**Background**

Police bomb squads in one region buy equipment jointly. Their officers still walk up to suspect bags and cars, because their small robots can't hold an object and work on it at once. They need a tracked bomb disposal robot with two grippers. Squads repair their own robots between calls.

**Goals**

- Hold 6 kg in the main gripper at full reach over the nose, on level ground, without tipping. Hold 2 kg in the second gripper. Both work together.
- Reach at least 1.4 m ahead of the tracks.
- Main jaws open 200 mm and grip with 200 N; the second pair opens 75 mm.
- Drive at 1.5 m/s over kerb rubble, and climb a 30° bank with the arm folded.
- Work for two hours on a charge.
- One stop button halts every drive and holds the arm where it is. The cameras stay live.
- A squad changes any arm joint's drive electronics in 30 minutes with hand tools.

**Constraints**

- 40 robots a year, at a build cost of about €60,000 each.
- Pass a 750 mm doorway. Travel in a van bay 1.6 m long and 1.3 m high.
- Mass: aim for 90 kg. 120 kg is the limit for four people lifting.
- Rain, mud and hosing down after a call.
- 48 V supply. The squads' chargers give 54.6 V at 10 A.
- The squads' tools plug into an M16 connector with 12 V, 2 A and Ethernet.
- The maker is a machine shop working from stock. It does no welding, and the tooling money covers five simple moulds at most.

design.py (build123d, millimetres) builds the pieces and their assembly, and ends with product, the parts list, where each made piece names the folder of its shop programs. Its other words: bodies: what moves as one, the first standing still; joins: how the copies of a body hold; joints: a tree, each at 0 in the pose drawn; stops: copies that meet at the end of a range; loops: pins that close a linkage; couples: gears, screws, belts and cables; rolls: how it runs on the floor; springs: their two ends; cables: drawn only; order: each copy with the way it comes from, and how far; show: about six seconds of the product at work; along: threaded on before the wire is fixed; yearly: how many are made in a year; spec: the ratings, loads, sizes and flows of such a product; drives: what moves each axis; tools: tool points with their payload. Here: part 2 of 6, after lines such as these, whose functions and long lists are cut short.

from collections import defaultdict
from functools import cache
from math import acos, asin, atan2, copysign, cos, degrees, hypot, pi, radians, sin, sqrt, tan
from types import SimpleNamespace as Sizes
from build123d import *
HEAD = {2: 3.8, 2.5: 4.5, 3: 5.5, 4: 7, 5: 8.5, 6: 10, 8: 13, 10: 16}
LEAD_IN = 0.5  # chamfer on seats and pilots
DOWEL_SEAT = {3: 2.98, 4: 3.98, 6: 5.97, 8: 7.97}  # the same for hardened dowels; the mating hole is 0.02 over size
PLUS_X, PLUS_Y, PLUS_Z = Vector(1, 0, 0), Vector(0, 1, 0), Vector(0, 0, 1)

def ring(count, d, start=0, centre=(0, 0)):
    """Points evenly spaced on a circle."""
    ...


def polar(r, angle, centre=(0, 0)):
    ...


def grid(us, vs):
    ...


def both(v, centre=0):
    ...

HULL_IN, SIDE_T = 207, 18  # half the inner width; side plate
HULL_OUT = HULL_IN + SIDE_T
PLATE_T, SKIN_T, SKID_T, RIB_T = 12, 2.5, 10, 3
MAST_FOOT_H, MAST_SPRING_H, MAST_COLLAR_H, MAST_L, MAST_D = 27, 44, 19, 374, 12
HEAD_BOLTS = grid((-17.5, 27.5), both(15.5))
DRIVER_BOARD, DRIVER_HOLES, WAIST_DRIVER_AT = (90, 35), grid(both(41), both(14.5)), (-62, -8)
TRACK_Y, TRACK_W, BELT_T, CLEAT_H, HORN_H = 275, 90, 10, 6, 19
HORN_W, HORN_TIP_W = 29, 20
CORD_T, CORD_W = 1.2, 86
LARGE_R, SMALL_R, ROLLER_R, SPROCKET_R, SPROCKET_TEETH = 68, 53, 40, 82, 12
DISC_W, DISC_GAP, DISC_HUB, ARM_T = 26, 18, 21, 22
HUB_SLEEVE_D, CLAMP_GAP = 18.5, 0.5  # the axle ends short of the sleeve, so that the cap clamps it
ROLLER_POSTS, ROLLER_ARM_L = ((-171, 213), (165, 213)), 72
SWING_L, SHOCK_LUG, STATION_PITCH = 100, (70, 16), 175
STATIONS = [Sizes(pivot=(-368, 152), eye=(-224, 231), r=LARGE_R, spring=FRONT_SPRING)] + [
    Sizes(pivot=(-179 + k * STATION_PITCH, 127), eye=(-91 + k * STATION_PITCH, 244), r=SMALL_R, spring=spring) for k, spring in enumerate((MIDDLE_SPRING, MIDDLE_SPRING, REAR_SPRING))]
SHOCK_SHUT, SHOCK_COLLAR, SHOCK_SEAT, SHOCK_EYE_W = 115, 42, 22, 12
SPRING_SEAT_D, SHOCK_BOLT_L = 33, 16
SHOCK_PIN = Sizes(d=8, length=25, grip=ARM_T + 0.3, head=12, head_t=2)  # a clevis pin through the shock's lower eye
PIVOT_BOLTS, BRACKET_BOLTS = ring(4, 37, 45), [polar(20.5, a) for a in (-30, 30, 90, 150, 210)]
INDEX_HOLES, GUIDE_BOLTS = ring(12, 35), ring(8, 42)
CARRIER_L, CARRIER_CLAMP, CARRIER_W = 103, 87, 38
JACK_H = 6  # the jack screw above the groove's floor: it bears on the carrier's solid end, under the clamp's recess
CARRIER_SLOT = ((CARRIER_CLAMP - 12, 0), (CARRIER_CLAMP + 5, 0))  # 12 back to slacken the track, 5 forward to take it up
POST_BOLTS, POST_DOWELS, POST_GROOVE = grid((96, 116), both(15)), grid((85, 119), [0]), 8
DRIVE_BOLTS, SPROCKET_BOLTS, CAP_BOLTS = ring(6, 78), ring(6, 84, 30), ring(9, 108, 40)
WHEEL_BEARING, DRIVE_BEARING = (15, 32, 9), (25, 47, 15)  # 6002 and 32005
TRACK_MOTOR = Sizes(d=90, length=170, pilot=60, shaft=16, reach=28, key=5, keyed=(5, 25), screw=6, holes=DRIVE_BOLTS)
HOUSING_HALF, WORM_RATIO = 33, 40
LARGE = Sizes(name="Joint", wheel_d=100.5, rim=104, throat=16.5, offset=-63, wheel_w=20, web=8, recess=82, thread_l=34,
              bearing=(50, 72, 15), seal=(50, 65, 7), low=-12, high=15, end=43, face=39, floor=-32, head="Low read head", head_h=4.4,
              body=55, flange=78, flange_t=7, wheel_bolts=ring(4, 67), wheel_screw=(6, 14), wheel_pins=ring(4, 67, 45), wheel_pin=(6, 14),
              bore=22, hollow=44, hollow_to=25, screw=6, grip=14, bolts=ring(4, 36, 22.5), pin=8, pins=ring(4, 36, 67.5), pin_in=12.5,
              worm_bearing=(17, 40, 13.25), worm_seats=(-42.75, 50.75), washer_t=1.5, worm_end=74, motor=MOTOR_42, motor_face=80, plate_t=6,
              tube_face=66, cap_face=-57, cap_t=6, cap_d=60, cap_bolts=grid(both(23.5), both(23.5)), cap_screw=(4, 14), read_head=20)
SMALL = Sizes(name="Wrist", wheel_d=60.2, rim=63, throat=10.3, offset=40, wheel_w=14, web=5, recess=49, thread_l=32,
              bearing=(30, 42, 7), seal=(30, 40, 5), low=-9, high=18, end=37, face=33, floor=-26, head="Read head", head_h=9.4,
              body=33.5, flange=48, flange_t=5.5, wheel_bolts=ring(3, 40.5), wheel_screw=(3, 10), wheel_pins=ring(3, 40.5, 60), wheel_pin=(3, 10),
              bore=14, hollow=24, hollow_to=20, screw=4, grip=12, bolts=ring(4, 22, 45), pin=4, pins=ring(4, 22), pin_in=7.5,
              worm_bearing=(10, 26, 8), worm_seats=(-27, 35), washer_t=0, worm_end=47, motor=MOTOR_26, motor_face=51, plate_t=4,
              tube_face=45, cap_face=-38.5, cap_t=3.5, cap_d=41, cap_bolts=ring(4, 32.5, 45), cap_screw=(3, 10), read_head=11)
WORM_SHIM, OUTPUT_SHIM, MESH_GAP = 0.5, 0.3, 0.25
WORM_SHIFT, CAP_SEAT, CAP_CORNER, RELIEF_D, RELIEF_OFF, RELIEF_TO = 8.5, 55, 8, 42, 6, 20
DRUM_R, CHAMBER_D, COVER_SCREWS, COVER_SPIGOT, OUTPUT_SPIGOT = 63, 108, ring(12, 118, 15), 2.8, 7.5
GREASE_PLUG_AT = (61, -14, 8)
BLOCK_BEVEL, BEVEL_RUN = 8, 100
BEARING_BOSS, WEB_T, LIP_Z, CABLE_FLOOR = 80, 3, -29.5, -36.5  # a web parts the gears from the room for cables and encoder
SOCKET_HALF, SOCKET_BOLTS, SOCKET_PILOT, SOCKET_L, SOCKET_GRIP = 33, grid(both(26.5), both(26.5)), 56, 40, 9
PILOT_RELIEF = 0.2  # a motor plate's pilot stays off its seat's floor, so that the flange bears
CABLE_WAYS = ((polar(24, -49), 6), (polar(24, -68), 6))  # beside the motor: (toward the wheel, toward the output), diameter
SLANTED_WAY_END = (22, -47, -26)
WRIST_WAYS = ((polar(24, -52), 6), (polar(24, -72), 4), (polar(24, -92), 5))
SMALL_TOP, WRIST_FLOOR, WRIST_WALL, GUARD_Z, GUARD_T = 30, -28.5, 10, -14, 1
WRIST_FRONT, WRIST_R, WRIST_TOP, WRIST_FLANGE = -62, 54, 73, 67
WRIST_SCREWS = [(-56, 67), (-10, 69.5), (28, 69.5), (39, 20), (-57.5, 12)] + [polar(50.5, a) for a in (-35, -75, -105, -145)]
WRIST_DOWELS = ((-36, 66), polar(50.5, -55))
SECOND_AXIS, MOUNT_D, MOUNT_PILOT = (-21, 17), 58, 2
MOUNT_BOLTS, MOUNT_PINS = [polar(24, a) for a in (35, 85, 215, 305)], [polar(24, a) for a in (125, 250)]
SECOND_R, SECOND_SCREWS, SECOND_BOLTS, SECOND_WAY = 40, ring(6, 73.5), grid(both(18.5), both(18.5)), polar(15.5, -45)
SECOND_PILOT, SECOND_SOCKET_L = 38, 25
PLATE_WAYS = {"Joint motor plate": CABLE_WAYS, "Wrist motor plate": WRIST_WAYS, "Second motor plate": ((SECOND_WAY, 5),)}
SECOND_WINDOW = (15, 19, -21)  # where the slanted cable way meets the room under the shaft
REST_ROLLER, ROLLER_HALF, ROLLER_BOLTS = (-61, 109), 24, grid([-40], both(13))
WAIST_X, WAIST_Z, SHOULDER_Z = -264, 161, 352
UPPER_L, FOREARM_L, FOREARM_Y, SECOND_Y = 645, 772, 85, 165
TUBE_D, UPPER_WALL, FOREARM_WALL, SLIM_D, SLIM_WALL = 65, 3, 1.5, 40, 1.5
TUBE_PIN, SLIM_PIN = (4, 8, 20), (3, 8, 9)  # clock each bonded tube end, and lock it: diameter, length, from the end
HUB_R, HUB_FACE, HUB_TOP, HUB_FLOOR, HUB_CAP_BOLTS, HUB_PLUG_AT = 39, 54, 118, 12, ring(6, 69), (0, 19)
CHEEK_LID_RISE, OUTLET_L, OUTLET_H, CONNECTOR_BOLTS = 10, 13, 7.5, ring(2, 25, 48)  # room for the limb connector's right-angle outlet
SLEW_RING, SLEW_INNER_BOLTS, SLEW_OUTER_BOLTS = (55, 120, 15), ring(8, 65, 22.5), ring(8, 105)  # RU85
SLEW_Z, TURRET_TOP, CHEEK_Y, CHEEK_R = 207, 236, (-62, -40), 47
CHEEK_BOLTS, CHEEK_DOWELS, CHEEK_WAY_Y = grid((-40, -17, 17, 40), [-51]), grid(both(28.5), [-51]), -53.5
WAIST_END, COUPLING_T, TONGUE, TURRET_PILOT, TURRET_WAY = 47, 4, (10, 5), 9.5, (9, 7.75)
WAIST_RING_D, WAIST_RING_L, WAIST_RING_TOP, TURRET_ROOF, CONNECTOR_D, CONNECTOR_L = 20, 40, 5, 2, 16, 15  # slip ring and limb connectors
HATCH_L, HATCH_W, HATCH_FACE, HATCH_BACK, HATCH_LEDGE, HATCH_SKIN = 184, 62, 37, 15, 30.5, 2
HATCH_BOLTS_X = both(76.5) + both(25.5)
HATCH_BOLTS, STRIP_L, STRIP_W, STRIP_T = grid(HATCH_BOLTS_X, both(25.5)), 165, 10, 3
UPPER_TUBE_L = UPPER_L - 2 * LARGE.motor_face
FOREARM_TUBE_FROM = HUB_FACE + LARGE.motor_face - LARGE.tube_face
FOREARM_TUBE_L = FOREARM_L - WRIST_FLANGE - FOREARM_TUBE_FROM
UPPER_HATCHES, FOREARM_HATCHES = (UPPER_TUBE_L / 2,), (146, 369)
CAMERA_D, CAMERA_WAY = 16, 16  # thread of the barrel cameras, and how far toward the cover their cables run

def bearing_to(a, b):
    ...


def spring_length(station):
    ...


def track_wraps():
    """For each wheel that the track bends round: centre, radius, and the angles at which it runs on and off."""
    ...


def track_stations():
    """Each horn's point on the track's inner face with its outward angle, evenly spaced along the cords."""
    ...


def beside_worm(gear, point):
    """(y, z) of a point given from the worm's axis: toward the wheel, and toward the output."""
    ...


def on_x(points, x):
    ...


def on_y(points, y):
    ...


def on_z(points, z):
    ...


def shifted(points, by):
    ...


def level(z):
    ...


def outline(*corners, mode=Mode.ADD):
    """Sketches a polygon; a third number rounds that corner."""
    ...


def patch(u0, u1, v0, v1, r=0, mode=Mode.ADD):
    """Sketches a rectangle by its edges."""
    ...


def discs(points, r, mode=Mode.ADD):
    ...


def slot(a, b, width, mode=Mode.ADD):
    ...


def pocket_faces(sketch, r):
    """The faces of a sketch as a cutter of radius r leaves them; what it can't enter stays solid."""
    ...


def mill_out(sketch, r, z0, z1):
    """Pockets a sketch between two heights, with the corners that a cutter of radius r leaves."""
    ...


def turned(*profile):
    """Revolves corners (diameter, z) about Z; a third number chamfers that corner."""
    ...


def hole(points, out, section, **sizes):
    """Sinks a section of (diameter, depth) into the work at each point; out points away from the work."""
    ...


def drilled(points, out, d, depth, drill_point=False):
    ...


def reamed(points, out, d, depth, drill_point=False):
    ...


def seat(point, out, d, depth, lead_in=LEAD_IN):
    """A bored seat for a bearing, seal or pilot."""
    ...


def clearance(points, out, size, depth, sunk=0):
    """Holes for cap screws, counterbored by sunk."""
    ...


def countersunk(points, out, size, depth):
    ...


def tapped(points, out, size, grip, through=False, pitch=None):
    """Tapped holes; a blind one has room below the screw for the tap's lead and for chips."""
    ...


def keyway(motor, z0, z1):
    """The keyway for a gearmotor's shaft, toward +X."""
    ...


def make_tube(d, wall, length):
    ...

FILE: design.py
def make_mast_head():
    with BuildPart() as part:
        with BuildSketch():
            patch(-21, 31, -19, 19, 3)
        extrude(amount=23)
        with BuildSketch(Plane.XZ):
            outline((24, 0), (31, 0), (31, 7))
        extrude(amount=20, both=True, mode=Mode.SUBTRACT)
        Cylinder(9, 8, align=(Align.CENTER, Align.CENTER, Align.MAX))
        with BuildSketch(level(3)):
            patch(-16, 24, -15, 15, 7)
        extrude(amount=20, mode=Mode.SUBTRACT)
        seat((0, 0, -8), -PLUS_Z, MAST_D + 0.1, 8, lead_in=0.3)
        drilled([(0, 0, 3)], PLUS_Z, 8, 3)
        tapped([(-21, 0, 12.5)], -PLUS_X, CAMERA_D, 8, through=True, pitch=1)
        tapped(on_z(HEAD_BOLTS, 23), PLUS_Z, 3, 5)
    return part.part


def make_mast_lid():
    with BuildPart() as part:
        with BuildSketch():
            patch(-23, 33, -21, 21, 4)
        extrude(amount=3)
        countersunk(on_z(HEAD_BOLTS, 3), PLUS_Z, 3, 3)
    return part.part


# ================================================================ running gear
def track_loop(t):
    """The area inside a line that runs t outside the track's inner face."""
    wraps, edges = track_wraps(), []
    for (c, r, on, off), (c2, r2, _, _) in zip(wraps, wraps[1:] + wraps[:1]):
        edges += [Edge.make_three_point_arc(*[polar(r + t, a, c) for a in (on, (on + off) / 2, off)]),
                  Edge.make_line(polar(r + t, off, c), polar(r2 + t, off, c2))]
    return Face(Wire(edges))


def make_track_cords():
    with BuildPart() as part:
        with BuildSketch(level(-TRACK_W / 2)):
            add(track_loop((BELT_T + CORD_T) / 2))
            add(track_loop((BELT_T - CORD_T) / 2), mode=Mode.SUBTRACT)
        extrude(amount=CORD_W)
    return part.part


def make_track():
    """X along the hull, Y up, Z across; cleats outside, one row of drive horns inside."""
    spots = [Location(p, angle) for p, angle in track_stations()]
    with BuildPart() as horn:
        for x, length, width in ((2, 16, HORN_W + 2 * (HORN_W - HORN_TIP_W) / HORN_H), (-HORN_H, 8, HORN_TIP_W)):
            with BuildSketch(Plane.YZ.offset(x)):
                Rectangle(length, width)
        loft()
    with BuildPart() as part:
        with BuildSketch():
            add(track_loop(BELT_T))
            with Locations(*spots):
                outline((BELT_T - 2, -8.5), (BELT_T + CLEAT_H, -6), (BELT_T + CLEAT_H, 6), (BELT_T - 2, 8.5))
            add(track_loop(0), mode=Mode.SUBTRACT)
        extrude(amount=TRACK_W / 2, both=True)
        with Locations(*spots):
            add(horn.part)
        add(make_track_cords(), mode=Mode.SUBTRACT)
    return part.part


def make_disc(r):
    """One half of a twin wheel, moulded over its sleeve: a web toward the arm, and rim, hub and eight ribs that face away."""
    hub = DISC_HUB - CLAMP_GAP
    with BuildPart() as part:
        turned((HUB_SLEEVE_D, 0), (2 * r, 0), (2 * r - 0.6, DISC_W, 0.8), (2 * r - 7.4, DISC_W), (2 * r - 8, 3.5),
               (36.4, 3.5), (35.8, DISC_HUB + 2), (30.2, DISC_HUB + 2), (29.6, 3.5), (23.4, 3.5), (23, hub), (HUB_SLEEVE_D, hub))
        for spoke in range(0, 360, 45):
            with BuildSketch(Plane.YZ.rotated((0, 0, spoke)).offset(16.5)):
                outline((-1.7, 3), (1.7, 3), (1.3, DISC_HUB + 1), (-1.3, DISC_HUB + 1))
            extrude(amount=r - 19)
    return part.part


def make_large_disc():
    return make_disc(LARGE_R)


def make_small_disc():
    return make_disc(SMALL_R)


def make_roller_disc():
    return make_disc(ROLLER_R)


def make_hub_sleeve():
    # Knurled, and moulded into each disc: it takes the cap's clamping force to the bearing's inner ring, so that no plastic creeps
    bore, nose = WHEEL_BEARING[0] + 0.02, ARM_T / 2 - DISC_GAP
    with BuildPart() as part:
        turned((bore, nose, 0.3), (19.8, nose), (19.8, -2), (24, -2), (24, 0), (HUB_SLEEVE_D, 0), (HUB_SLEEVE_D, DISC_HUB), (bore, DISC_HUB, 0.3))
    return part.part


def make_axle():
    # Both discs are clamped to it against the bearings
    d, end, collar = WHEEL_BEARING[0], DISC_GAP + DISC_HUB - CLAMP_GAP, ARM_T / 2 - WHEEL_BEARING[2]
    with BuildPart() as part:
        turned((0, -end), (d, -end, LEAD_IN), (d, -collar), (18, -collar), (18, collar), (d, collar), (d, end, LEAD_IN), (0, end))
        for way in (1, -1):
            tapped([(0, 0, end * way)], PLUS_Z * way, 6, 11)
    return part.part


def make_end_cap():
    with BuildPart() as part:
        turned((6.6, 0), (28, 0, 0.3), (28, 5, 1), (13.44, 5), (6.6, 1.58))
    return part.part


def bearing_eye(x, y):
    """The seats of a wheel's two bearings, with a shoulder between."""
    for way in (1, -1):
        seat((x, y, way * ARM_T / 2), PLUS_Z * way, WHEEL_BEARING[1], WHEEL_BEARING[2])
    with BuildSketch() as way_through:
        discs([(x, y)], 13.5)
    extrude(way_through.sketch, amount=ARM_T / 2, both=True, mode=Mode.SUBTRACT)


def make_swing_arm():
    lug_x, lug_y = SHOCK_LUG
    with BuildPart() as part:
        with BuildSketch():
            slot((0, 0), (SWING_L, 0), 38)
            outline((lug_x - 30, 10), (lug_x + 25, 10), (lug_x + 25, 19), (lug_x + 16, 19, 5.2), (lug_x, lug_y + 13, 10), (lug_x - 16, 19, 5.2), (lug_x - 30, 19))
        extrude(amount=ARM_T / 2, both=True)
        for way in (1, -1):
            with BuildSketch(level(way * (ARM_T / 2 - 2.5))):
                patch(19, 78, -15, -1.5, 3.2)
                patch(19, 54, 1.5, 15, 3.2)
            extrude(amount=3 * way, mode=Mode.SUBTRACT)
        with BuildSketch(Plane.ZX.offset(5)):  # the fork for the shock's eye
            patch(-SHOCK_EYE_W / 2 - 0.1, SHOCK_EYE_W / 2 + 0.1, lug_x - 15, lug_x + 12, 3.2)
        extrude(amount=30, mode=Mode.SUBTRACT)
        bearing_eye(SWING_L, 0)
        seat((0, 0, ARM_T / 2), PLUS_Z, 21, ARM_T)
        reamed([(lug_x, lug_y, ARM_T / 2)], PLUS_Z, SHOCK_PIN.d, ARM_T)
    return part.part


PIVOT_SHOULDER = TRACK_Y - HULL_OUT - ARM_T / 2 - 1
PIVOT_END = PIVOT_SHOULDER + ARM_T + 2.2


def make_pivot():
    # A pilot locates its flange in the side plate
    with BuildPart() as part:
        turned((12, -3), (19.96, -3, LEAD_IN), (19.96, 0), (48, 0), (48, 5, 0.5), (25, 5), (25, PIVOT_SHOULDER), (17.96, PIVOT_SHOULDER),
               (17.96, PIVOT_END, LEAD_IN), (0, PIVOT_END), (0, 36), (12, 36))
        tapped([(0, 0, PIVOT_END)], PLUS_Z, 6, 11)
        clearance(on_z(PIVOT_BOLTS, 5), PLUS_Z, 5, 5)
    return part.part


GUIDE_FROM, GUIDE_TO = 10.3, TRACK_Y - HULL_OUT - DISC_GAP + 0.5


def make_guide_hub():
    # Runs on the first pivot behind the swing arm
    with BuildPart() as part:
        turned((25.1, GUIDE_FROM, LEAD_IN), (52, GUIDE_FROM, LEAD_IN), (52, GUIDE_TO), (32, GUIDE_TO), (32, PIVOT_SHOULDER - 0.3, LEAD_IN), (25.1, PIVOT_SHOULDER - 0.3, LEAD_IN))
        tapped(on_z(GUIDE_BOLTS, GUIDE_TO), PLUS_Z, 3, 7)
    return part.part


def make_guide_disc():
    # Coned toward its rim, to clear the horns' flanks
    d, rim = 2 * (SMALL_R - 1), TRACK_Y - HULL_OUT - GUIDE_TO - HORN_W / 2 - 0.2
    with BuildPart() as part:
        turned((32.2, 0), (d, 0), (d, rim), (d - 20, 5), (32.2, 5))
        clearance(on_z(GUIDE_BOLTS, 5), PLUS_Z, 3, 5, sunk=3)
    return part.part


BRACKET_TOP, BRACKET_LUG = TRACK_Y - HULL_OUT + DISC_GAP, TRACK_Y - HULL_OUT - SHOCK_EYE_W / 2 - 0.1


def make_shock_bracket():
    fork, lug = TRACK_Y - HULL_OUT, BRACKET_LUG
    with BuildPart() as part:
        with BuildSketch():
            Circle(27)
        extrude(amount=8)
        Cylinder(9.98, 3, align=(Align.CENTER, Align.CENTER, Align.MAX))
        with BuildSketch():
            outline((-10, 15, 1), (-10, -10, 10), (10, -10, 10), (10, 15, 1))
        extrude(amount=BRACKET_TOP)
        with BuildSketch():
            half = [(10, -10, 1), (10, 0, 8.2), (25, 0, 1), (25, 3, 1), (10, 3, 8.2), (10, 12)]
            outline(*half, *[(-x, *rest) for x, *rest in half[::-1]])
        extrude(amount=13)
        with BuildSketch(Plane.XZ.offset(-10.5)):
            patch(-11, 11, lug, 2 * fork - lug)
        extrude(amount=22, mode=Mode.SUBTRACT)
        drilled(on_z(BRACKET_BOLTS, 8), PLUS_Z, HEAD[5] + 0.5, 5)
        clearance(on_z(BRACKET_BOLTS, 0), -PLUS_Z, 5, 3)
        sunk = round(BRACKET_TOP - lug - SHOCK_BOLT_L + 0.2, 1)  # the shoulder screw tightens on the inner lug, and its head stays free
        hole([(0, 0, BRACKET_TOP)], PLUS_Z, [(13.5, 0), (13.5, sunk), (8.1, sunk), (8.1, BRACKET_TOP - lug - 3)], kind="drill", d=8.1, counterbore=(13.5, sunk))
        tapped([(0, 0, lug)], PLUS_Z, 6, 11)
    return part.part


POST_H = TRACK_Y - HULL_OUT - ARM_T / 2


def make_roller_post():
    with BuildPart() as part:
        turned((16, -3), (19.96, -3, LEAD_IN), (19.96, 0), (46, 0), (46, POST_H, LEAD_IN), (24, POST_H, LEAD_IN), (24, 4), (16, 4))
        clearance(on_z(INDEX_HOLES[::2], POST_H), PLUS_Z, 4, POST_H)
    return part.part


def make_roller_arm():
    """Its twelve holes let it be set in steps of 30 degrees."""
    with BuildPart() as part:
        with BuildSketch():
            outline((-23, -23, 23), (23, -23, 23), (23, 40, 30), (19, ROLLER_ARM_L + 19.5, 18), (-19, ROLLER_ARM_L + 19.5, 18), (-23, 40, 30))
        extrude(amount=ARM_T / 2, both=True)
        with BuildSketch(level(-ARM_T / 2)):
            Circle(11.98)
        extrude(amount=-2)
        bearing_eye(0, ROLLER_ARM_L)
        clearance(on_z(INDEX_HOLES, ARM_T / 2), PLUS_Z, 4, ARM_T, sunk=5)
        tapped([(0, 0, ARM_T / 2)], PLUS_Z, 8, ARM_T + 2, through=True)
    return part.part


def make_idler_carrier():
    half = CARRIER_W / 2 - 0.05
    with BuildPart() as part:
        with BuildSketch():
            outline((-half, -half, half), (CARRIER_L, -half, 4), (CARRIER_L, half, 4), (-half, half, half))
            slot(*CARRIER_SLOT, 10.6, Mode.SUBTRACT)
            slot((32, 0), (52, 0), 18, Mode.SUBTRACT)
        extrude(amount=ARM_T / 2, both=True)
        with BuildSketch(level(-1)):  # the clamp's recess runs out through the end
            slot(CARRIER_SLOT[0], (CARRIER_L, 0), 21)
        extrude(amount=ARM_T, mode=Mode.SUBTRACT)
        bearing_eye(0, 0)
    return part.part


def make_idler_post():
    """The carrier slides in its groove, and a jack screw in the lug tensions the track."""
    # The lug with its screw, and the nose that carries the groove on between the idler's discs
    nose, front, lug, rear = 45, CARRIER_CLAMP - 8, CARRIER_L + 13, CARRIER_L + 22
    with BuildPart() as part:
        with BuildSketch():
            patch(front, rear, -25, 25, 3)
        extrude(amount=POST_H - 5.5)
        with BuildSketch(level(POST_H - 5.5)):
            patch(nose, rear, -25, 25, 3)
        extrude(amount=5.5 + POST_GROOVE)
        with BuildSketch(level(POST_H)):
            patch(nose - 1, rear + 1, -CARRIER_W / 2, CARRIER_W / 2)
        extrude(amount=POST_GROOVE, mode=Mode.SUBTRACT)
        with BuildSketch(level(POST_H)):
            patch(lug, rear, -6, 6)
        extrude(amount=JACK_H + 6)
        tapped([(CARRIER_CLAMP, 0, POST_H)], PLUS_Z, 10, 18)
        tapped([(rear, 0, POST_H + JACK_H)], PLUS_X, 6, rear - lug, through=True)
        tapped(on_z(POST_BOLTS, 0), -PLUS_Z, 6, 12)
        reamed(on_z(POST_DOWELS, 0), -PLUS_Z, DOWEL_SEAT[6], 8.5)
    return part.part


DRIVE_SEATS, HUB_START, HUB_FLANGE = (0, 27.5), 54, (64, 80)  # from the side plate's outer face
SPROCKET_WEB, WASHER_T, SLEEVE_D, DRIVE_SHIM = 14, 1.6, 32, 1


def make_drive_housing():
    # Holds the sprocket's two bearings and its seal
    _, seat_d, width = DRIVE_BEARING
    inner, outer = DRIVE_SEATS
    with BuildPart() as part:
        turned((seat_d, -4, LEAD_IN), (TRACK_MOTOR.pilot - 0.04, -4, LEAD_IN), (TRACK_MOTOR.pilot - 0.04, 0), (94, 0), (94, 8, 1), (58, 8), (58, 52, 1),
               (seat_d, 52, LEAD_IN), (seat_d, outer), (41, outer), (41, inner + width), (seat_d, inner + width))
        clearance(on_z(DRIVE_BOLTS, 8), PLUS_Z, 6, 8)
    return part.part


DRIVE_KEY, DRIVE_SHAFT_END = (55, 73), 75


def make_drive_shaft():
    # Keyed to the gearmotor at one end and to the hub at the other
    d, bottom = DRIVE_BEARING[0], TRACK_MOTOR.reach - SIDE_T + 6
    with BuildPart() as part:
        turned((TRACK_MOTOR.shaft, -14, LEAD_IN), (32, -14, LEAD_IN), (32, 0), (d, 0), (d, DRIVE_SHAFT_END, LEAD_IN), (0, DRIVE_SHAFT_END), (0, bottom), (TRACK_MOTOR.shaft, bottom))
        keyway(TRACK_MOTOR, -14, 8)
        with BuildSketch(Plane.ZY.offset(-(d / 2 - 4))):
            slot((DRIVE_KEY[0] + 4, 0), (DRIVE_KEY[1] - 4, 0), 8)
        extrude(amount=-5, mode=Mode.SUBTRACT)
        tapped([(0, 0, DRIVE_SHAFT_END)], PLUS_Z, 8, 16)
    return part.part


def make_seal_sleeve():
    # One spaces the two bearings, with a shim that sets their play; the lip seal runs on the other, between bearing and hub
    bore, start = DRIVE_BEARING[0] + 0.02, DRIVE_SEATS[1] + DRIVE_BEARING[2]
    with BuildPart() as part:
        turned((bore, start, LEAD_IN), (SLEEVE_D, start, LEAD_IN), (SLEEVE_D, HUB_START, LEAD_IN), (bore, HUB_START, LEAD_IN))
    return part.part


def make_drive_hub():
    # Carries the sprocket halves under the cap
    d, start, (face, back) = DRIVE_BEARING[0], HUB_START, HUB_FLANGE
    with BuildPart() as part:
        turned((d + 0.02, start, LEAD_IN), (63.9, start, LEAD_IN), (63.9, face), (116, face, LEAD_IN), (116, back, LEAD_IN),
               (98, back), (98, DRIVE_SHAFT_END + 1), (d + 0.02, DRIVE_SHAFT_END + 1, LEAD_IN))
        with BuildSketch(level(start)):
            patch(0, d / 2 + 3.3, -4, 4)
        extrude(amount=back - start, mode=Mode.SUBTRACT)
        tapped(on_z(SPROCKET_BOLTS, face), -PLUS_Z, 6, DRIVE_SHAFT_END + 1 - face, through=True)
        tapped(on_z(CAP_BOLTS, back), PLUS_Z, 4, 8)
    return part.part


def make_sprocket_half():
    """Two of these meet at Z = 0; the pockets between them take the track's horns."""
    wide, floor, pocket = TRACK_W / 2 - 1, SPROCKET_R - HORN_H - 1.5, HORN_W / 2 + 0.3
    with BuildPart() as part:
        turned((64, 0), (2 * SPROCKET_R, 0), (2 * SPROCKET_R, wide, 1), (118, wide, 1), (118, SPROCKET_WEB), (64, SPROCKET_WEB, LEAD_IN))
        with BuildSketch():
            with PolarLocations(0, SPROCKET_TEETH):
                outline((floor, -6.6, 4.2), (SPROCKET_R + 8, -12.5), (SPROCKET_R + 8, 12.5), (floor, 6.6, 4.2))
        extrude(amount=pocket, mode=Mode.SUBTRACT)
        with BuildSketch(level(pocket + 5)) as cells:
            Circle(SPROCKET_R - 5)
            Circle(65, mode=Mode.SUBTRACT)
            for spoke in range(0, 180, 36):
                Rectangle(2 * SPROCKET_R, 4, rotation=spoke, mode=Mode.SUBTRACT)
            fillet(cells.vertices(), 4.2)
        extrude(amount=wide, mode=Mode.SUBTRACT)
        clearance(on_z(SPROCKET_BOLTS, SPROCKET_WEB), PLUS_Z, 6, SPROCKET_WEB)
    return part.part


def make_hub_cap():
    # The cells have the 2 mm corners that an end mill leaves
    with BuildPart() as part:
        with BuildSketch():
            Circle(58)
        extrude(amount=10)
        with BuildSketch(level(10)):
            Circle(27)
        extrude(amount=4)
        with BuildSketch(mode=Mode.PRIVATE) as cells:
            Circle(56)
            Circle(27, mode=Mode.SUBTRACT)
            discs(CAP_BOLTS, 6, Mode.SUBTRACT)
            with PolarLocations(30, len(CAP_BOLTS), 40):
                Rectangle(60, RIB_T, mode=Mode.SUBTRACT)
        add([Solid.extrude(Pos(0, 0, 4) * face, (0, 0, 6)) for face in pocket_faces(cells.sketch, 2.1)], mode=Mode.SUBTRACT)
        with BuildSketch():
            Circle(23)
        extrude(amount=11, mode=Mode.SUBTRACT)
        with BuildSketch(level(4)):
            for x, y in CAP_BOLTS:
                slot((x, y), (x * 1.2, y * 1.2), 8.2)
        extrude(amount=6, mode=Mode.SUBTRACT)
        clearance(on_z(CAP_BOLTS, 4), PLUS_Z, 4, 4)
    return part.part


def make_spring(station):
    with BuildPart() as part:
        with BuildSketch():
            Circle(station.spring.d / 2)
            Circle(station.spring.d / 2 - station.spring.wire, mode=Mode.SUBTRACT)
        extrude(amount=spring_length(station))
    return part.part


def make_front_spring():
    return make_spring(STATIONS[0])


def make_shock_spring():
    return make_spring(STATIONS[1])


def make_rear_spring():
    return make_spring(STATIONS[3])


# ================================================================ worm gears
def worm_tunnel(gear, front):
    """A small worm's bore, with the recess for its cap."""
    d, y = gear.worm_bearing[1], gear.offset
    seat((front, y, 0), -PLUS_X, gear.cap_d + 0.2, gear.cap_face - front)
    seat((gear.cap_face, y, 0), -PLUS_X, d, 1)
    seat((gear.tube_face - 2, y, 0), PLUS_X, d, gear.tube_face - 2 - gear.cap_face)
    tapped(on_x(shifted(gear.cap_bolts, (y, 0)), gear.cap_face), -PLUS_X, 3, 6.5)


def socket_face(x, y, z, pilot=SOCKET_PILOT, bolts=SOCKET_BOLTS, size=5):
    seat((x, y, z), PLUS_X, pilot, 2)
    tapped(on_x(shifted(bolts, (y, z)), x), PLUS_X, size, 8.5)


def make_joint_housing():
    bottom, face, web, shoulder = LARGE.offset - SOCKET_HALF, LARGE.tube_face, LARGE.low - WEB_T, LARGE.worm_seats[0]
    (straight, d), (slanted, _) = CABLE_WAYS
    mouth = Vector(face - 2, *beside_worm(LARGE, slanted))
    slant = mouth - SLANTED_WAY_END
    with BuildPart() as part:
        with BuildSketch():
            Circle(DRUM_R)
            outline((-DRUM_R, 0), (-DRUM_R, bottom, 4), (face, bottom), (face, LARGE.offset + SOCKET_HALF), (DRUM_R, 0))
        extrude(amount=HOUSING_HALF, both=True)
        with BuildSketch(Plane((-DRUM_R, bottom, 0), x_dir=(BLOCK_BEVEL, BEVEL_RUN, 0), z_dir=(BEVEL_RUN, -BLOCK_BEVEL, 0))):  # the bevels run out toward the tube
            for way in (1, -1):
                outline((BLOCK_BEVEL + 1, way * (HOUSING_HALF + 1)), (-1, way * (HOUSING_HALF + 1)), (-1, way * (HOUSING_HALF - BLOCK_BEVEL - 1)))
        extrude(amount=2 * DRUM_R, both=True, mode=Mode.SUBTRACT)
        seat((0, 0, HOUSING_HALF), PLUS_Z, CHAMBER_D, HOUSING_HALF - LARGE.low, lead_in=2)  # the chamfer holds the cover's O-ring
        seat((0, 0, -HOUSING_HALF), -PLUS_Z, CHAMBER_D, HOUSING_HALF + LIP_Z, lead_in=2)
        with BuildSketch(level(LIP_Z)):
            Circle(CHAMBER_D / 2)
            Circle(BEARING_BOSS / 2, mode=Mode.SUBTRACT)
        extrude(amount=-21 - LIP_Z, mode=Mode.SUBTRACT)
        with BuildSketch(level(-21)) as room:  # its upper part keeps off the worm's tunnel
            Circle(CHAMBER_D / 2)
            patch(-DRUM_R, DRUM_R, bottom, -47.5, mode=Mode.SUBTRACT)
            fillet(room.vertices().filter_by_position(Axis.Y, bottom, -1), 8)
            Circle(BEARING_BOSS / 2, mode=Mode.SUBTRACT)
        extrude(amount=web + 21, mode=Mode.SUBTRACT)
        seat((0, 0, LARGE.low), PLUS_Z, LARGE.bearing[1], LARGE.bearing[2] + OUTPUT_SHIM)
        with BuildSketch(level(LIP_Z)):
            Circle(32)
        extrude(amount=5, mode=Mode.SUBTRACT)
        for way in (1, -1):
            tapped(on_z(COVER_SCREWS, way * HOUSING_HALF), PLUS_Z * way, 3, 7.3)
        socket_face(face, LARGE.offset, 0)
        with BuildSketch(Plane.YZ.offset(LARGE.cap_face)):  # the recess for the worm cap's flange
            with Locations((LARGE.offset, 0)):
                RectangleRounded(LARGE.cap_d + 0.2, LARGE.cap_d + 0.2, CAP_CORNER + 0.2)
        extrude(amount=-DRUM_R, mode=Mode.SUBTRACT)
        with BuildSketch(Plane.YZ.offset(shoulder)):  # the relief in which the worm passes the wheel
            discs([(LARGE.offset - RELIEF_OFF, 0)], RELIEF_D / 2)
        extrude(amount=RELIEF_TO - shoulder, mode=Mode.SUBTRACT)
        seat((LARGE.cap_face, LARGE.offset, 0), -PLUS_X, CAP_SEAT, shoulder - LARGE.cap_face)
        seat((shoulder, LARGE.offset, 0), -PLUS_X, LARGE.worm_bearing[1], face - 2 - shoulder)
        seat((face - 2, LARGE.offset, 0), PLUS_X, LARGE.worm_bearing[1], 1)
        tapped(on_x(shifted(LARGE.cap_bolts, (LARGE.offset, 0)), LARGE.cap_face), -PLUS_X, LARGE.cap_screw[0], LARGE.cap_screw[1] - LARGE.cap_t)
        drilled([Vector(GREASE_PLUG_AT) + PLUS_X * 5], PLUS_X, 12, 5)
        tapped([GREASE_PLUG_AT], PLUS_X, 6, 10.5, through=True)
        drilled(on_x([beside_worm(LARGE, straight)], face - 2), PLUS_X, d, 58)
        drilled([mouth + slant.normalized()], slant.normalized(), d, slant.length + 9)
    return part.part


def make_output_cover():
    # Holds the output bearing and the lip seal; its spigot centres it on 5 mm of the housing's bore
    seat_d, width, seal, z = LARGE.bearing[1], LARGE.bearing[2] + OUTPUT_SHIM, LARGE.seal, HOUSING_HALF
    with BuildPart() as part:
        turned((seat_d, LARGE.high, LEAD_IN), (BEARING_BOSS, LARGE.high, LEAD_IN), (BEARING_BOSS, z - OUTPUT_SPIGOT), (CHAMBER_D - 0.1, z - OUTPUT_SPIGOT, LEAD_IN), (CHAMBER_D - 0.1, z),
               (2 * DRUM_R, z), (2 * DRUM_R, LARGE.face, LEAD_IN), (seal[1], LARGE.face, LEAD_IN), (seal[1], LARGE.face - seal[2]), (63, LARGE.face - seal[2]),
               (63, LARGE.high + width), (seat_d, LARGE.high + width))
        with BuildSketch(level(z - OUTPUT_SPIGOT)):
            Circle(CHAMBER_D / 2 - 4)
            Circle(BEARING_BOSS / 2 + 0.5, mode=Mode.SUBTRACT)
        extrude(amount=OUTPUT_SPIGOT - COVER_SPIGOT, mode=Mode.SUBTRACT)
        clearance(on_z(COVER_SCREWS, LARGE.face), PLUS_Z, 3, LARGE.face - z, sunk=3.2)
        tapped(on_z(ring(2, 118, 30), LARGE.face), PLUS_Z, 3, LARGE.face - z, through=True)  # for jacking it off
    return part.part


def read_head_holes(gear):
    return [(x, gear.read_head) for x in both(7)]


def make_blind_cover():
    # Closes the cables' room, and carries the read head on a pad
    z, rim = -HOUSING_HALF, COVER_SPIGOT - HOUSING_HALF
    with BuildPart() as part:
        turned((0, -LARGE.face), (2 * DRUM_R, -LARGE.face, LEAD_IN), (2 * DRUM_R, z), (CHAMBER_D - 0.06, z), (CHAMBER_D - 0.06, rim, LEAD_IN), (CHAMBER_D - 4, rim),
               (CHAMBER_D - 4, LARGE.floor), (0, LARGE.floor))
        with BuildSketch(level(CABLE_FLOOR)):
            Circle(CHAMBER_D / 2 - 2)
            patch(-10, 10, *both(3.5, LARGE.read_head), 1, Mode.SUBTRACT)
        extrude(amount=LARGE.floor - CABLE_FLOOR, mode=Mode.SUBTRACT)
        clearance(on_z(COVER_SCREWS, -LARGE.face), -PLUS_Z, 3, LARGE.face + z, sunk=3.2)
        tapped(on_z(ring(2, 118, 150), -LARGE.face), -PLUS_Z, 3, LARGE.face + z, through=True)  # for jacking it off
        tapped(on_z(read_head_holes(LARGE), LARGE.floor), PLUS_Z, 2, 3.6)
    return part.part


def hollow_shaft(gear, end):
    # With a flange for the worm wheel; its journals are k5, and the bearings' seats H7
    d, flange, start = gear.bearing[0], -gear.web / 2, gear.low - gear.bearing[2]
    turned((gear.hollow, start, LEAD_IN), (d, start, LEAD_IN), (d, gear.low), (gear.body, gear.low), (gear.body, flange - gear.flange_t), (gear.flange, flange - gear.flange_t, LEAD_IN),
           (gear.flange, flange, LEAD_IN), (gear.body, flange), (gear.body, gear.high, 0.3), (d, gear.high), (d, end, 1), (gear.bore, end, 1),
           (gear.bore, gear.hollow_to, 1), (gear.hollow, gear.hollow_to))
    tapped(on_z(gear.wheel_bolts, flange - gear.flange_t), -PLUS_Z, gear.wheel_screw[0], gear.flange_t, through=True)
    drilled(on_z(gear.wheel_pins, flange - gear.flange_t), -PLUS_Z, gear.wheel_pin[0], gear.flange_t)


def make_shaft(gear):
    # Its end alone centres the next link. Four screws draw that on; four coiled pins, which give to the holes' scatter, are then driven in to carry the torque
    with BuildPart() as part:
        hollow_shaft(gear, gear.end)
        tapped(on_z(gear.bolts, gear.end), PLUS_Z, gear.screw, gear.grip)
        drilled(on_z(gear.pins, gear.end), PLUS_Z, gear.pin, gear.pin_in + 0.5, drill_point=True)
    return part.part

def make_waist_shaft():
    # The slot takes the coupling's tongue
    with BuildPart() as part:
        hollow_shaft(LARGE, WAIST_END)
        with BuildSketch(level(WAIST_END)):
            Rectangle(2 * LARGE.bearing[0], TONGUE[0] + 0.04)
        extrude(amount=-TONGUE[1] - 0.3, mode=Mode.SUBTRACT)
    return part.part


def make_joint_shaft():
    return make_shaft(LARGE)


def make_wrist_shaft():
    return make_shaft(SMALL)


def output_face(gear, thickness, sunk=0):
    """Pilot, pin holes and screw holes of a piece that bolts to an output shaft, whose end lies at Z = 0."""
    seat((0, 0, -3), -PLUS_Z, gear.bearing[0] + 0.05, 3)
    drilled(on_z(gear.pins, 0), -PLUS_Z, gear.pin, thickness)
    clearance(on_z(gear.bolts, thickness), PLUS_Z, gear.screw, thickness, sunk=sunk)


def make_joint_worm_cap():
    # Carries the worm's far bearing, on a shim that sets the play; its seat is wide enough for the worm to go in off centre
    d, t, mouth = LARGE.worm_bearing[1], LARGE.cap_t, LARGE.cap_face - LARGE.worm_seats[0] + 0.5
    floor = LARGE.cap_face - LARGE.worm_seats[0] + LARGE.worm_bearing[2] + WORM_SHIM
    with BuildPart() as part:
        turned((0, floor + 1.5), (d - 9, floor + 1.5), (d - 9, floor), (d, floor), (d, mouth, LEAD_IN), (CAP_SEAT - 0.03, mouth, LEAD_IN), (CAP_SEAT - 0.03, 0), (79, 0), (79, t), (0, t))
        with BuildSketch():
            RectangleRounded(LARGE.cap_d, LARGE.cap_d, CAP_CORNER)
        extrude(amount=-mouth, both=True, mode=Mode.INTERSECT)
        countersunk(on_z(LARGE.cap_bolts, t), PLUS_Z, LARGE.cap_screw[0], t)
    return part.part


def make_wrist_worm_cap():
    # A shim under its spigot sets the play of the worm's bearings
    d, t, spigot = SMALL.worm_bearing[1], SMALL.cap_t, SMALL.cap_face - SMALL.worm_seats[0] + SMALL.worm_bearing[2] + WORM_SHIM
    with BuildPart() as part:
        turned((0, -1.5), (d - 7, -1.5), (d - 7, spigot), (d - 0.06, spigot, LEAD_IN), (d - 0.06, 0), (SMALL.cap_d, 0), (SMALL.cap_d, t, 0.3), (0, t))
        countersunk(on_z(SMALL.cap_bolts, t), PLUS_Z, SMALL.cap_screw[0], t)
    return part.part


def make_motor_plate(gear, half, corner, pilot, bolts, screw, ways):
    """Z = 0 lies on the housing, and X points to the worm wheel."""
    # Clamped between housing and socket, so that the gearmotor draws out of the tube with it
    motor, t, wall = gear.motor, gear.plate_t, gear.motor_face - gear.tube_face
    with BuildPart() as part:
        with BuildSketch():
            RectangleRounded(2 * half, 2 * half, corner)
        extrude(amount=t)
        with BuildSketch(level(PILOT_RELIEF - 2)):
            Circle(pilot / 2 - 0.03)
        extrude(amount=t + 4 - PILOT_RELIEF)
        with BuildSketch(level(-2)):  # holds the worm bearing's outer ring
            Circle(gear.worm_bearing[1] / 2)
        extrude(amount=PILOT_RELIEF)
        if gear is LARGE:
            with BuildSketch():  # a boss up to the motor's face, with a corner round each screw
                RectangleRounded(35.5, 35.5, 5.4, rotation=45)
            extrude(amount=wall)
        seat((0, 0, -2), -PLUS_Z, motor.pilot, wall + 2.3)
        clearance(on_z(motor.holes, -2), -PLUS_Z, motor.screw, wall + 2, sunk=(wall + 2) / 2)
        clearance(on_z(bolts, t), PLUS_Z, screw, t)
        for (x, y), d in ways:
            drilled([(x, y * -gear.offset / abs(gear.offset), -2)], -PLUS_Z, d, t + 4)
        if gear is SMALL:  # clears the worm bearing's inner ring
            drilled([(0, 0, -2)], -PLUS_Z, 16, 0.5)
    return part.part


def make_joint_motor_plate():
    return make_motor_plate(LARGE, SOCKET_HALF, 5, SOCKET_PILOT, SOCKET_BOLTS, 5, PLATE_WAYS["Joint motor plate"])


def make_wrist_motor_plate():
    return make_motor_plate(SMALL, SOCKET_HALF, 5, SOCKET_PILOT, SOCKET_BOLTS, 5, PLATE_WAYS["Wrist motor plate"])


def make_second_motor_plate():
    return make_motor_plate(SMALL, 23, 3, SECOND_PILOT, SECOND_BOLTS, 3, PLATE_WAYS["Second motor plate"])


def make_socket(t, flange, wall):
    """Bonded and pinned in a tube, and bolted through a motor plate of thickness t to a housing, whose face lies at Z = 0."""
    sleeve, end, (pin, _, pin_at) = TUBE_D - 2 * wall - 0.15, flange + SOCKET_L, TUBE_PIN
    bore = int(sleeve - 4.5)
    if not t:
        root = [(bore, 3), (51, 3), (51, -1.8), (SOCKET_PILOT - 0.06, -1.8, 0.3), (SOCKET_PILOT - 0.06, 0)]
    else:
        root = [(bore, t + 2.2), (SOCKET_PILOT, t + 2.2)] * (bore != SOCKET_PILOT) + [(SOCKET_PILOT, t, LEAD_IN)]
    with BuildPart() as part:
        turned(*root, (90, t), (90, flange - 4), (TUBE_D + 2, flange), (sleeve, flange), (sleeve, end, LEAD_IN), (bore, end, LEAD_IN))
        with BuildSketch():
            RectangleRounded(2 * SOCKET_HALF, 2 * SOCKET_HALF, 5)
        extrude(amount=end, both=True, mode=Mode.INTERSECT)
        clearance(on_z(SOCKET_BOLTS, flange), PLUS_Z, 5, flange - t, sunk=flange - SOCKET_GRIP)
        for way in (1, -1):
            reamed([(way * sleeve / 2, 0, flange + pin_at)], PLUS_X * way, DOWEL_SEAT[pin], 3.5)
    return part.part


def make_tube_socket():
    return make_socket(LARGE.plate_t, LARGE.motor_face - LARGE.tube_face, UPPER_WALL)


def make_forearm_socket():
    return make_socket(0, FOREARM_TUBE_FROM - HUB_FACE, FOREARM_WALL)


def make_wrist_socket():
    return make_socket(SMALL.plate_t, WRIST_FLANGE - SMALL.tube_face, FOREARM_WALL)


def make_second_socket():
    t, end = SMALL.plate_t, SECOND_SOCKET_L
    with BuildPart() as part:
        with BuildSketch(level(t)):
            RectangleRounded(46, 46, 3)
        extrude(amount=end - t)
        seat((0, 0, end), PLUS_Z, SLIM_D + 0.15, end - SMALL.motor_face + SMALL.tube_face)
        seat((0, 0, t), -PLUS_Z, SECOND_PILOT, 2.3)
        clearance(on_z(SECOND_BOLTS, end), PLUS_Z, 3, end - t, sunk=3.5)
        reamed([(23, 0, SMALL.motor_face - SMALL.tube_face + SLIM_PIN[2])], PLUS_X, DOWEL_SEAT[SLIM_PIN[0]], 4)
    return part.part


def wrist_outline():
    Circle(WRIST_R)
    outline((WRIST_FRONT, WRIST_TOP, 3), (WRIST_FRONT, 5, 20), polar(WRIST_R, 205), (0, 0), polar(WRIST_R, 33.5), (SMALL.tube_face, WRIST_TOP))
    patch(SMALL.tube_face, 2 * WRIST_R, -WRIST_R, WRIST_TOP, mode=Mode.SUBTRACT)


def blind_seat(windows, underside):
    """A small gear's lower bearing seat, over the room for encoder and cable."""
    seat((0, 0, SMALL.low), PLUS_Z, SMALL.bearing[1], SMALL.bearing[2])
    with BuildSketch(level(SMALL.floor)) as room:
        Circle(18.5)
        for angle, reach in windows:
            slot(polar(8, angle), polar(reach, angle), 13)
    extrude(room.sketch, amount=SMALL.low - SMALL.floor, mode=Mode.SUBTRACT)
    tapped(on_z([(x, -y) for x, y in read_head_holes(SMALL)], underside), -PLUS_Z, 2, SMALL.floor - underside, through=True)


def make_wrist_housing():
    # Thin walls between the screws' bosses; the worm's cap lies in a pocket of its own
    back = MOUNT_PILOT - HOUSING_HALF
    with BuildPart() as part:
        with BuildSketch(level(-HOUSING_HALF)):
            wrist_outline()
        extrude(amount=HOUSING_HALF + SMALL_TOP)
        with BuildSketch(mode=Mode.PRIVATE) as chamber:
            Circle(WRIST_R - 2.5)
            patch(-WRIST_R, WRIST_R, 5, WRIST_R, mode=Mode.SUBTRACT)
            outline((-27, 70.5), (-27, 23, 3), (-37, 16.5, 3), (-53, 16.5), (-53, 0), (42, 0), (42, 9), (33, 9, 3), (33, 70.5))
            patch(42, WRIST_R, -WRIST_R, WRIST_R, mode=Mode.SUBTRACT)
            discs(WRIST_SCREWS + list(WRIST_DOWELS), 3.5, Mode.SUBTRACT)
        mill_out(chamber.sketch, 5.2, SMALL.floor, SMALL_TOP)
        with BuildSketch(mode=Mode.PRIVATE) as deeper:  # leaves a pad under the second arm's screws
            add(chamber.sketch)
            patch(-WRIST_R, 8, -12, WRIST_TOP, mode=Mode.SUBTRACT)
            Circle(24.5, mode=Mode.SUBTRACT)
        mill_out(deeper.sketch, 5.2, WRIST_FLOOR, SMALL.floor)
        with BuildSketch(level(-24)):
            patch(WRIST_FRONT + 2.5, SMALL.cap_face - 0.5, 19, 62.5, 5.2)
        extrude(amount=SMALL_TOP + 24, mode=Mode.SUBTRACT)
        for r, top in ((24.5, GUARD_Z), (23, SMALL.low)):  # the bearing's boss, with a step for the guard
            with BuildSketch(level(WRIST_FLOOR)):
                Circle(r)
            extrude(amount=top - WRIST_FLOOR)
        blind_seat([(35, 26), (bearing_to((0, 0), SECOND_AXIS), 22)], -HOUSING_HALF)
        socket_face(SMALL.tube_face, SMALL.offset, 0)
        worm_tunnel(SMALL, WRIST_FRONT)
        for point, d in WRIST_WAYS:
            drilled(on_x([beside_worm(SMALL, point)], SMALL.tube_face - 2), PLUS_X, d, WRIST_WALL + 2)
        seat((*SECOND_AXIS, -HOUSING_HALF), -PLUS_Z, MOUNT_D + 0.04, MOUNT_PILOT, lead_in=0.3)
        drilled([(*SECOND_AXIS, back)], -PLUS_Z, 9, 13)
        clearance(on_z(shifted(MOUNT_BOLTS, SECOND_AXIS), back), -PLUS_Z, 4, SMALL.floor - back)
        drilled(on_z(shifted(MOUNT_PINS, SECOND_AXIS), back), -PLUS_Z, 4, SMALL.floor - back)
        tapped(on_z(WRIST_SCREWS, SMALL_TOP), PLUS_Z, 3, 7)
        reamed(on_z(WRIST_DOWELS, SMALL_TOP), PLUS_Z, 3, 7.5)
        tapped(on_y(ROLLER_BOLTS, WRIST_TOP), PLUS_Y, 4, 6)
    return part.part


def make_cable_guard():
    # Keeps the cables in the wrist housing off worm and wheel
    with BuildPart() as part:
        with BuildSketch():
            outline((-26, 64, 6), (-26, 22), (-37, 15), (-46, 15, 6), (-46, -10, 20), (-20, -46, 30), (20, -46, 30), (41, -16, 20), (41, 8, 6), (32, 8), (32, 64, 6))
            Circle(23.2, mode=Mode.SUBTRACT)
        extrude(amount=GUARD_T)
    return part.part


def small_output_seats():
    """The boss under a small gear's cover, with its bearing, shim and seal."""
    with BuildSketch(level(SMALL.high)) as boss:
        Circle(24)
    extrude(boss.sketch, amount=SMALL_TOP - SMALL.high)
    seat((0, 0, SMALL.high), -PLUS_Z, SMALL.bearing[1], SMALL.bearing[2] + OUTPUT_SHIM)
    seat((0, 0, SMALL.face), PLUS_Z, SMALL.seal[1], SMALL.seal[2])
    with BuildSketch(level(SMALL.high)) as lip:
        Circle(18.5)
    extrude(lip.sketch, amount=SMALL.face - SMALL.high, mode=Mode.SUBTRACT)


def make_wrist_cover():
    with BuildPart() as part:
        with BuildSketch(level(SMALL_TOP)):
            wrist_outline()
        extrude(amount=SMALL.face - SMALL_TOP)
        small_output_seats()
        countersunk(on_z(WRIST_SCREWS, SMALL.face), PLUS_Z, 3, SMALL.face - SMALL_TOP)
        reamed(on_z(WRIST_DOWELS, SMALL.face), PLUS_Z, 3.02, SMALL.face - SMALL_TOP)
    return part.part


def make_second_housing():
    # Behind the wrist; relieved round the worm and under the wheel
    front, face, top, neck, bar, underside = SMALL.cap_face - SMALL.cap_t, SMALL.tube_face, SMALL.offset + 23, SMALL.offset - 23, 15.5, SMALL.floor - 4
    flanges, corners = (front + 12.5, face - 12), ring(6, 83.2)
    mouth = Vector(face - 2, *beside_worm(SMALL, SECOND_WAY))
    slant, window = (mouth - SECOND_WINDOW).normalized(), bearing_to((0, 0), SECOND_WINDOW)
    with BuildPart() as part:
        with BuildSketch(level(-23)):
            outline((front, top, 2), (front, 0.7, 10), (*corners[4], 10), (*corners[5], 10), (face, 5.9, 10), (face, top))
            patch(*flanges, SMALL.offset + bar, top + 10, 5.2, Mode.SUBTRACT)
        extrude(amount=46)
        with BuildSketch(level(23)):
            outline(*[(*corner, 10) for corner in corners])
        extrude(amount=SMALL_TOP - 23)
        with BuildSketch(level(bar)):
            patch(*flanges, corners[1][1], top + 10, 5.2)
        extrude(amount=23 - bar, mode=Mode.SUBTRACT)
        with BuildSketch(level(-23)):
            outline((front - 5, -45), (face + 5, -45), (face + 5, neck), (flanges[1], neck), (24, 6, 5.2), (10, 0), (10, 28), (flanges[1], 36, 5.2), (flanges[1], top + 10),
                    (flanges[0], top + 10), (flanges[0], neck), (front - 5, neck))
        extrude(amount=23 - bar, mode=Mode.SUBTRACT)
        with BuildSketch(level(underside)):  # the boss round the encoder's room and its window
            Circle(22)
            slot((0, 0), polar(23, window), 19)
        extrude(amount=-bar - underside)
        seat((0, 0, SMALL_TOP), PLUS_Z, 67, SMALL_TOP - SMALL.low)
        with BuildSketch(level(SMALL.low)):
            Circle(33.3)
            Circle(24, mode=Mode.SUBTRACT)
        extrude(amount=-4, mode=Mode.SUBTRACT)
        blind_seat([(window, 23)], underside)
        socket_face(face, SMALL.offset, 0, SECOND_PILOT, SECOND_BOLTS, 3)
        worm_tunnel(SMALL, front)
        drilled([mouth + slant * 1.5], slant, 5, 32)
        tapped(on_z(SECOND_SCREWS, SMALL_TOP), PLUS_Z, 3, 7)
    return part.part


def make_second_cover():
    z, seat_d, width, seal = SMALL_TOP, SMALL.bearing[1], SMALL.bearing[2] + OUTPUT_SHIM, SMALL.seal
    with BuildPart() as part:
        turned((seat_d, SMALL.high, LEAD_IN), (48, SMALL.high, LEAD_IN), (48, z - 2), (66.94, z - 2, LEAD_IN), (66.94, z), (2 * SECOND_R + 2, z), (2 * SECOND_R + 2, SMALL.face, 0.3),
               (seal[1], SMALL.face, LEAD_IN), (seal[1], SMALL.face - seal[2]), (37, SMALL.face - seal[2]), (37, SMALL.high + width), (seat_d, SMALL.high + width))
        countersunk(on_z(SECOND_SCREWS, SMALL.face), PLUS_Z, 3, SMALL.face - z)
    return part.part


MOUNT_T = SECOND_Y - FOREARM_Y - SMALL.end - HOUSING_HALF + MOUNT_PILOT


def make_second_mount():
    """Z = 0 lies on the second arm's shaft, and the wrist housing's back above it."""
    with BuildPart() as part:
        turned((SMALL.bore, 0), (SMALL.bearing[0] + 0.05, 0), (SMALL.bearing[0] + 0.05, -3, LEAD_IN), (MOUNT_D, -3, LEAD_IN), (MOUNT_D, MOUNT_T, 0.3), (SMALL.bore - 2, MOUNT_T, LEAD_IN), (SMALL.bore - 2, 1))
        drilled(on_z(SMALL.pins, MOUNT_T), PLUS_Z, SMALL.pin, MOUNT_T)
        clearance(on_z(SMALL.bolts, MOUNT_T), PLUS_Z, SMALL.screw, MOUNT_T, sunk=5)
        tapped(on_z(MOUNT_BOLTS, MOUNT_T), PLUS_Z, 4, MOUNT_T + 3, through=True)
        drilled(on_z(MOUNT_PINS, MOUNT_T), PLUS_Z, 4, 6)
    return part.part


# ================================================================ turret, tubes and hatches
TURRET_Z = SLEW_Z + SLEW_RING[2]


def make_waist_coupling():
    """An Oldham ring: the tongue along X lies in the waist shaft, the one along Y in the turret."""
    # It passes torque only, so that the slewing ring alone locates the turret
    (width, high), d = TONGUE, LARGE.bearing[0]
    with BuildPart() as part:
        turned((LARGE.bore, -high, LEAD_IN), (d, -high, LEAD_IN), (d, COUPLING_T + high, LEAD_IN), (LARGE.bore, COUPLING_T + high, LEAD_IN))
        for z, way, turn in ((0, -1, 0), (COUPLING_T, 1, 90)):
            with BuildSketch(level(z)):
                Circle(d)
                Rectangle(3 * d, width, rotation=turn, mode=Mode.SUBTRACT)
            extrude(amount=way * high, mode=Mode.SUBTRACT)
    return part.part


def make_turret_base():
    """Z = 0 lies on the slewing ring."""
    # Closed on top: the cables leave the slip ring through a plugged cross hole, and rise under the cheek
    top, under, (way_d, way_z) = TURRET_TOP - TURRET_Z, 1.5, TURRET_WAY
    with BuildPart() as part:
        with BuildSketch(level(under)):
            Circle(CHEEK_R)
            outline((-CHEEK_R, 0), (-CHEEK_R, CHEEK_Y[0], 3), (CHEEK_R, CHEEK_Y[0], 3), (CHEEK_R, 0))
        extrude(amount=top - under)
        for z0, z1, d in ((0, under, 75), (-TURRET_PILOT, 0, SLEW_RING[0] - 0.04)):
            with BuildSketch(level(z0)):
                Circle(d / 2)
            extrude(amount=z1 - z0)
        with BuildSketch(level(-TURRET_PILOT)):
            Rectangle(TONGUE[0] + 0.04, 2 * SLEW_RING[0])
        extrude(amount=TONGUE[1] + 0.3, mode=Mode.SUBTRACT)
        with BuildSketch(level(way_z - way_d / 2 + 0.5)):
            slot((0, CHEEK_WAY_Y), (0, CHEEK_WAY_Y + 5), 11)
        extrude(amount=top, mode=Mode.SUBTRACT)
        seat((0, 0, -TURRET_PILOT), -PLUS_Z, WAIST_RING_D + 0.1, TURRET_PILOT + WAIST_RING_TOP)
        drilled([(0, 0, WAIST_RING_TOP)], -PLUS_Z, 16, top - TURRET_ROOF - WAIST_RING_TOP)
        drilled([(0, CHEEK_Y[0], way_z)], -PLUS_Y, way_d, -CHEEK_Y[0] - 4, drill_point=True)
        clearance(on_z(SLEW_INNER_BOLTS, top), PLUS_Z, 5, top, sunk=6)
        clearance(on_z(CHEEK_BOLTS, under), -PLUS_Z, 6, top - under, sunk=6.5)
        reamed(on_z(CHEEK_DOWELS, top), PLUS_Z, DOWEL_SEAT[6], top - under)
    return part.part


def hub_pocket(top, d, lobes, outlet):
    """The room under a hub's lid. The limb's connector lies in the middle of its floor, with its outlet at that angle."""
    with BuildSketch(level(HUB_FLOOR)) as pocket:
        Circle(d / 2)
        discs(lobes, 15)
    extrude(pocket.sketch, amount=top - HUB_FLOOR, mode=Mode.SUBTRACT)
    drilled([(0, 0, 0)], -PLUS_Z, CONNECTOR_D + 0.5, HUB_FLOOR)
    tapped([(Rot(0, 0, outlet) * Pos(*point, HUB_FLOOR)).position for point in CONNECTOR_BOLTS], PLUS_Z, 2.5, 6)
    output_face(LARGE, HUB_FLOOR, sunk=6)
    tapped(on_z(HUB_CAP_BOLTS, top), PLUS_Z, 3, 6)


CHEEK_TOP, CHEEK_OUTLET = -CHEEK_Y[0] - LARGE.end, -90


def make_turret_cheek():
    """Z = 0 lies on the shoulder shaft, Y is up."""
    foot, middle = TURRET_TOP - SHOULDER_Z, -CHEEK_BOLTS[0][1] - LARGE.end
    with BuildPart() as part:
        with BuildSketch(level(-3)):
            Circle(CHEEK_R)
            patch(-CHEEK_R, CHEEK_R, foot, 0)
        extrude(amount=CHEEK_TOP + 3)
        with BuildSketch(level(CHEEK_TOP)):
            for a, b in ((-40, -25), (-21, -8), (8, 21), (25, 40)):
                patch(a, b, foot + 21, -46, 4.2)
        extrude(amount=-6, mode=Mode.SUBTRACT)
        hub_pocket(CHEEK_TOP, 52, [(0, -19)], CHEEK_OUTLET)
        drilled([(0, foot, -CHEEK_WAY_Y - LARGE.end)], -PLUS_Y, 11, -foot - 23.5, drill_point=True)
        tapped([(x, foot, middle) for x, _ in CHEEK_BOLTS], -PLUS_Y, 6, 14)
        reamed([(x, foot, middle) for x, _ in CHEEK_DOWELS], -PLUS_Y, 6.02, 10.5, drill_point=True)
    return part.part


def make_elbow_hub():
    """Z = 0 lies on the elbow shaft, X runs along the forearm."""
    # On the far side of the elbow; the trunk cable turns inside it
    top, axis = HUB_TOP - LARGE.end, FOREARM_Y - LARGE.end
    with BuildPart() as part:
        with BuildSketch(level(-3)):
            outline((-HUB_R, -HUB_R, HUB_R), (8, -HUB_R, HUB_R), (HUB_FACE, -SOCKET_HALF), (HUB_FACE, SOCKET_HALF), (8, HUB_R, HUB_R), (-HUB_R, HUB_R, HUB_R))
        extrude(amount=top + 3)
        hub_pocket(top, 61, ring(6, 42, 30), 0)
        socket_face(HUB_FACE, 0, axis)
        with BuildSketch(Plane.YZ.offset(15)):
            discs([(0, axis)], 25)
        extrude(amount=HUB_FACE, mode=Mode.SUBTRACT)
    return part.part


def make_lid(rise):
    """Its rim lifts it off the hub by rise."""
    top, hollow = rise + 4, [(0, rise), (61, rise), (61, 0, LEAD_IN)] if rise else [(0, 0)]
    with BuildPart() as part:
        turned(*hollow, (2 * HUB_R, 0), (2 * HUB_R, top, LEAD_IN), (53, top), (53, top - 2), (0, top - 2))
        countersunk(on_z(HUB_CAP_BOLTS, top), PLUS_Z, 3, top)
        tapped([(*HUB_PLUG_AT, top - 2)], PLUS_Z, 3, 2, through=True)  # for the leak test
    return part.part


def make_hub_lid():
    return make_lid(0)


def make_cheek_lid():
    return make_lid(CHEEK_LID_RISE)


def make_arm_tube(wall, length, hatches, up):
    # Windows under the hatches, and holes for their screws
    with BuildPart() as part:
        add(make_tube(TUBE_D, wall, length))
        with BuildSketch():
            for x in hatches:
                patch(x - 50, x + 50, -19.5, 19.5, 4.2)
                discs(shifted(HATCH_BOLTS, (x, 0)), 2.7)
        extrude(amount=TUBE_D, both=True, mode=Mode.SUBTRACT)
        for x, way in grid((TUBE_PIN[2], length - TUBE_PIN[2]), (1, -1)):
            reamed([(x, way * TUBE_D / 2, 0)], PLUS_Y * way, TUBE_PIN[0] + 0.02, wall + 1)
        tapped([(x + screw, up * TUBE_D / 2, 0) for x in hatches for screw in HATCH_BOLTS_X], PLUS_Y * up, 2.5, wall + 0.2, through=True)
    return part.part


def make_upper_tube():
    return make_arm_tube(UPPER_WALL, UPPER_TUBE_L, UPPER_HATCHES, 1)


def make_forearm_tube():
    return make_arm_tube(FOREARM_WALL, FOREARM_TUBE_L, FOREARM_HATCHES, -1)


def make_tube_strip():
    """Lies on top of a tube, whose axis is X, between a hatch and its saddle."""
    top = TUBE_D / 2 + STRIP_T
    with BuildPart() as part:
        with BuildSketch(level(top)):
            RectangleRounded(STRIP_L, STRIP_W, 2)
        extrude(amount=-2 * STRIP_T)
        Cylinder(TUBE_D / 2, STRIP_L + 2, rotation=(0, 90, 0), mode=Mode.SUBTRACT)
        clearance([(x, 0, top) for x in HATCH_BOLTS_X], PLUS_Z, 2.5, STRIP_T + 0.5, sunk=1)
    return part.part


def hatch_shell():
    """A shell that sits on the tube, whose axis is X, and carries a driver board inside."""
    with BuildSketch(level(HATCH_BACK)) as plan:
        discs([(HATCH_L / 2 - 56, 0), (56 - HATCH_L / 2, 0)], 56)
        Rectangle(HATCH_L - 60, HATCH_W)
        Rectangle(HATCH_L + 2, HATCH_W, mode=Mode.INTERSECT)
    extrude(plan.sketch, amount=HATCH_FACE - HATCH_BACK)
    bay = HATCH_W / 2 - 3
    with BuildSketch(level(HATCH_BACK)) as pocket:  # with bays between the screws
        RectangleRounded(HATCH_L - 18, 36, 8)
        for a, b in ((-72, -30), (-21, 21), (30, 72)):
            patch(a, b, -bay, bay, 4.2)
    extrude(pocket.sketch, amount=HATCH_LEDGE - HATCH_BACK, mode=Mode.SUBTRACT)
    with BuildSketch(level(HATCH_LEDGE)) as relief:  # leaves a ledge for each corner of the board
        patch(-36, 36, -18, 18, 4.2)
        Rectangle(110, 16)
        for a, b in ((-72, -45), (-21, 21), (45, 72)):
            patch(a, b, -bay, bay, 4.2)
    extrude(relief.sketch, amount=HATCH_FACE - HATCH_SKIN - HATCH_LEDGE, mode=Mode.SUBTRACT)
    Cylinder(TUBE_D / 2, HATCH_L + 2, rotation=(0, 90, 0), mode=Mode.SUBTRACT)
    tapped(on_z(DRIVER_HOLES, HATCH_LEDGE), -PLUS_Z, 2, 3.4)


def make_hatch():
    with BuildPart() as part:
        hatch_shell()
        clearance(on_z(HATCH_BOLTS, HATCH_FACE), PLUS_Z, 3, HATCH_FACE - HATCH_BACK, sunk=3.5)
    return part.part


def make_saddle():
    # The hatch's mate on the far side of the tube
    with BuildPart() as part:
        hatch_shell()
        tapped(on_z(HATCH_BOLTS, HATCH_FACE), PLUS_Z, 3, HATCH_FACE - HATCH_BACK - 1, through=True)
    return part.part
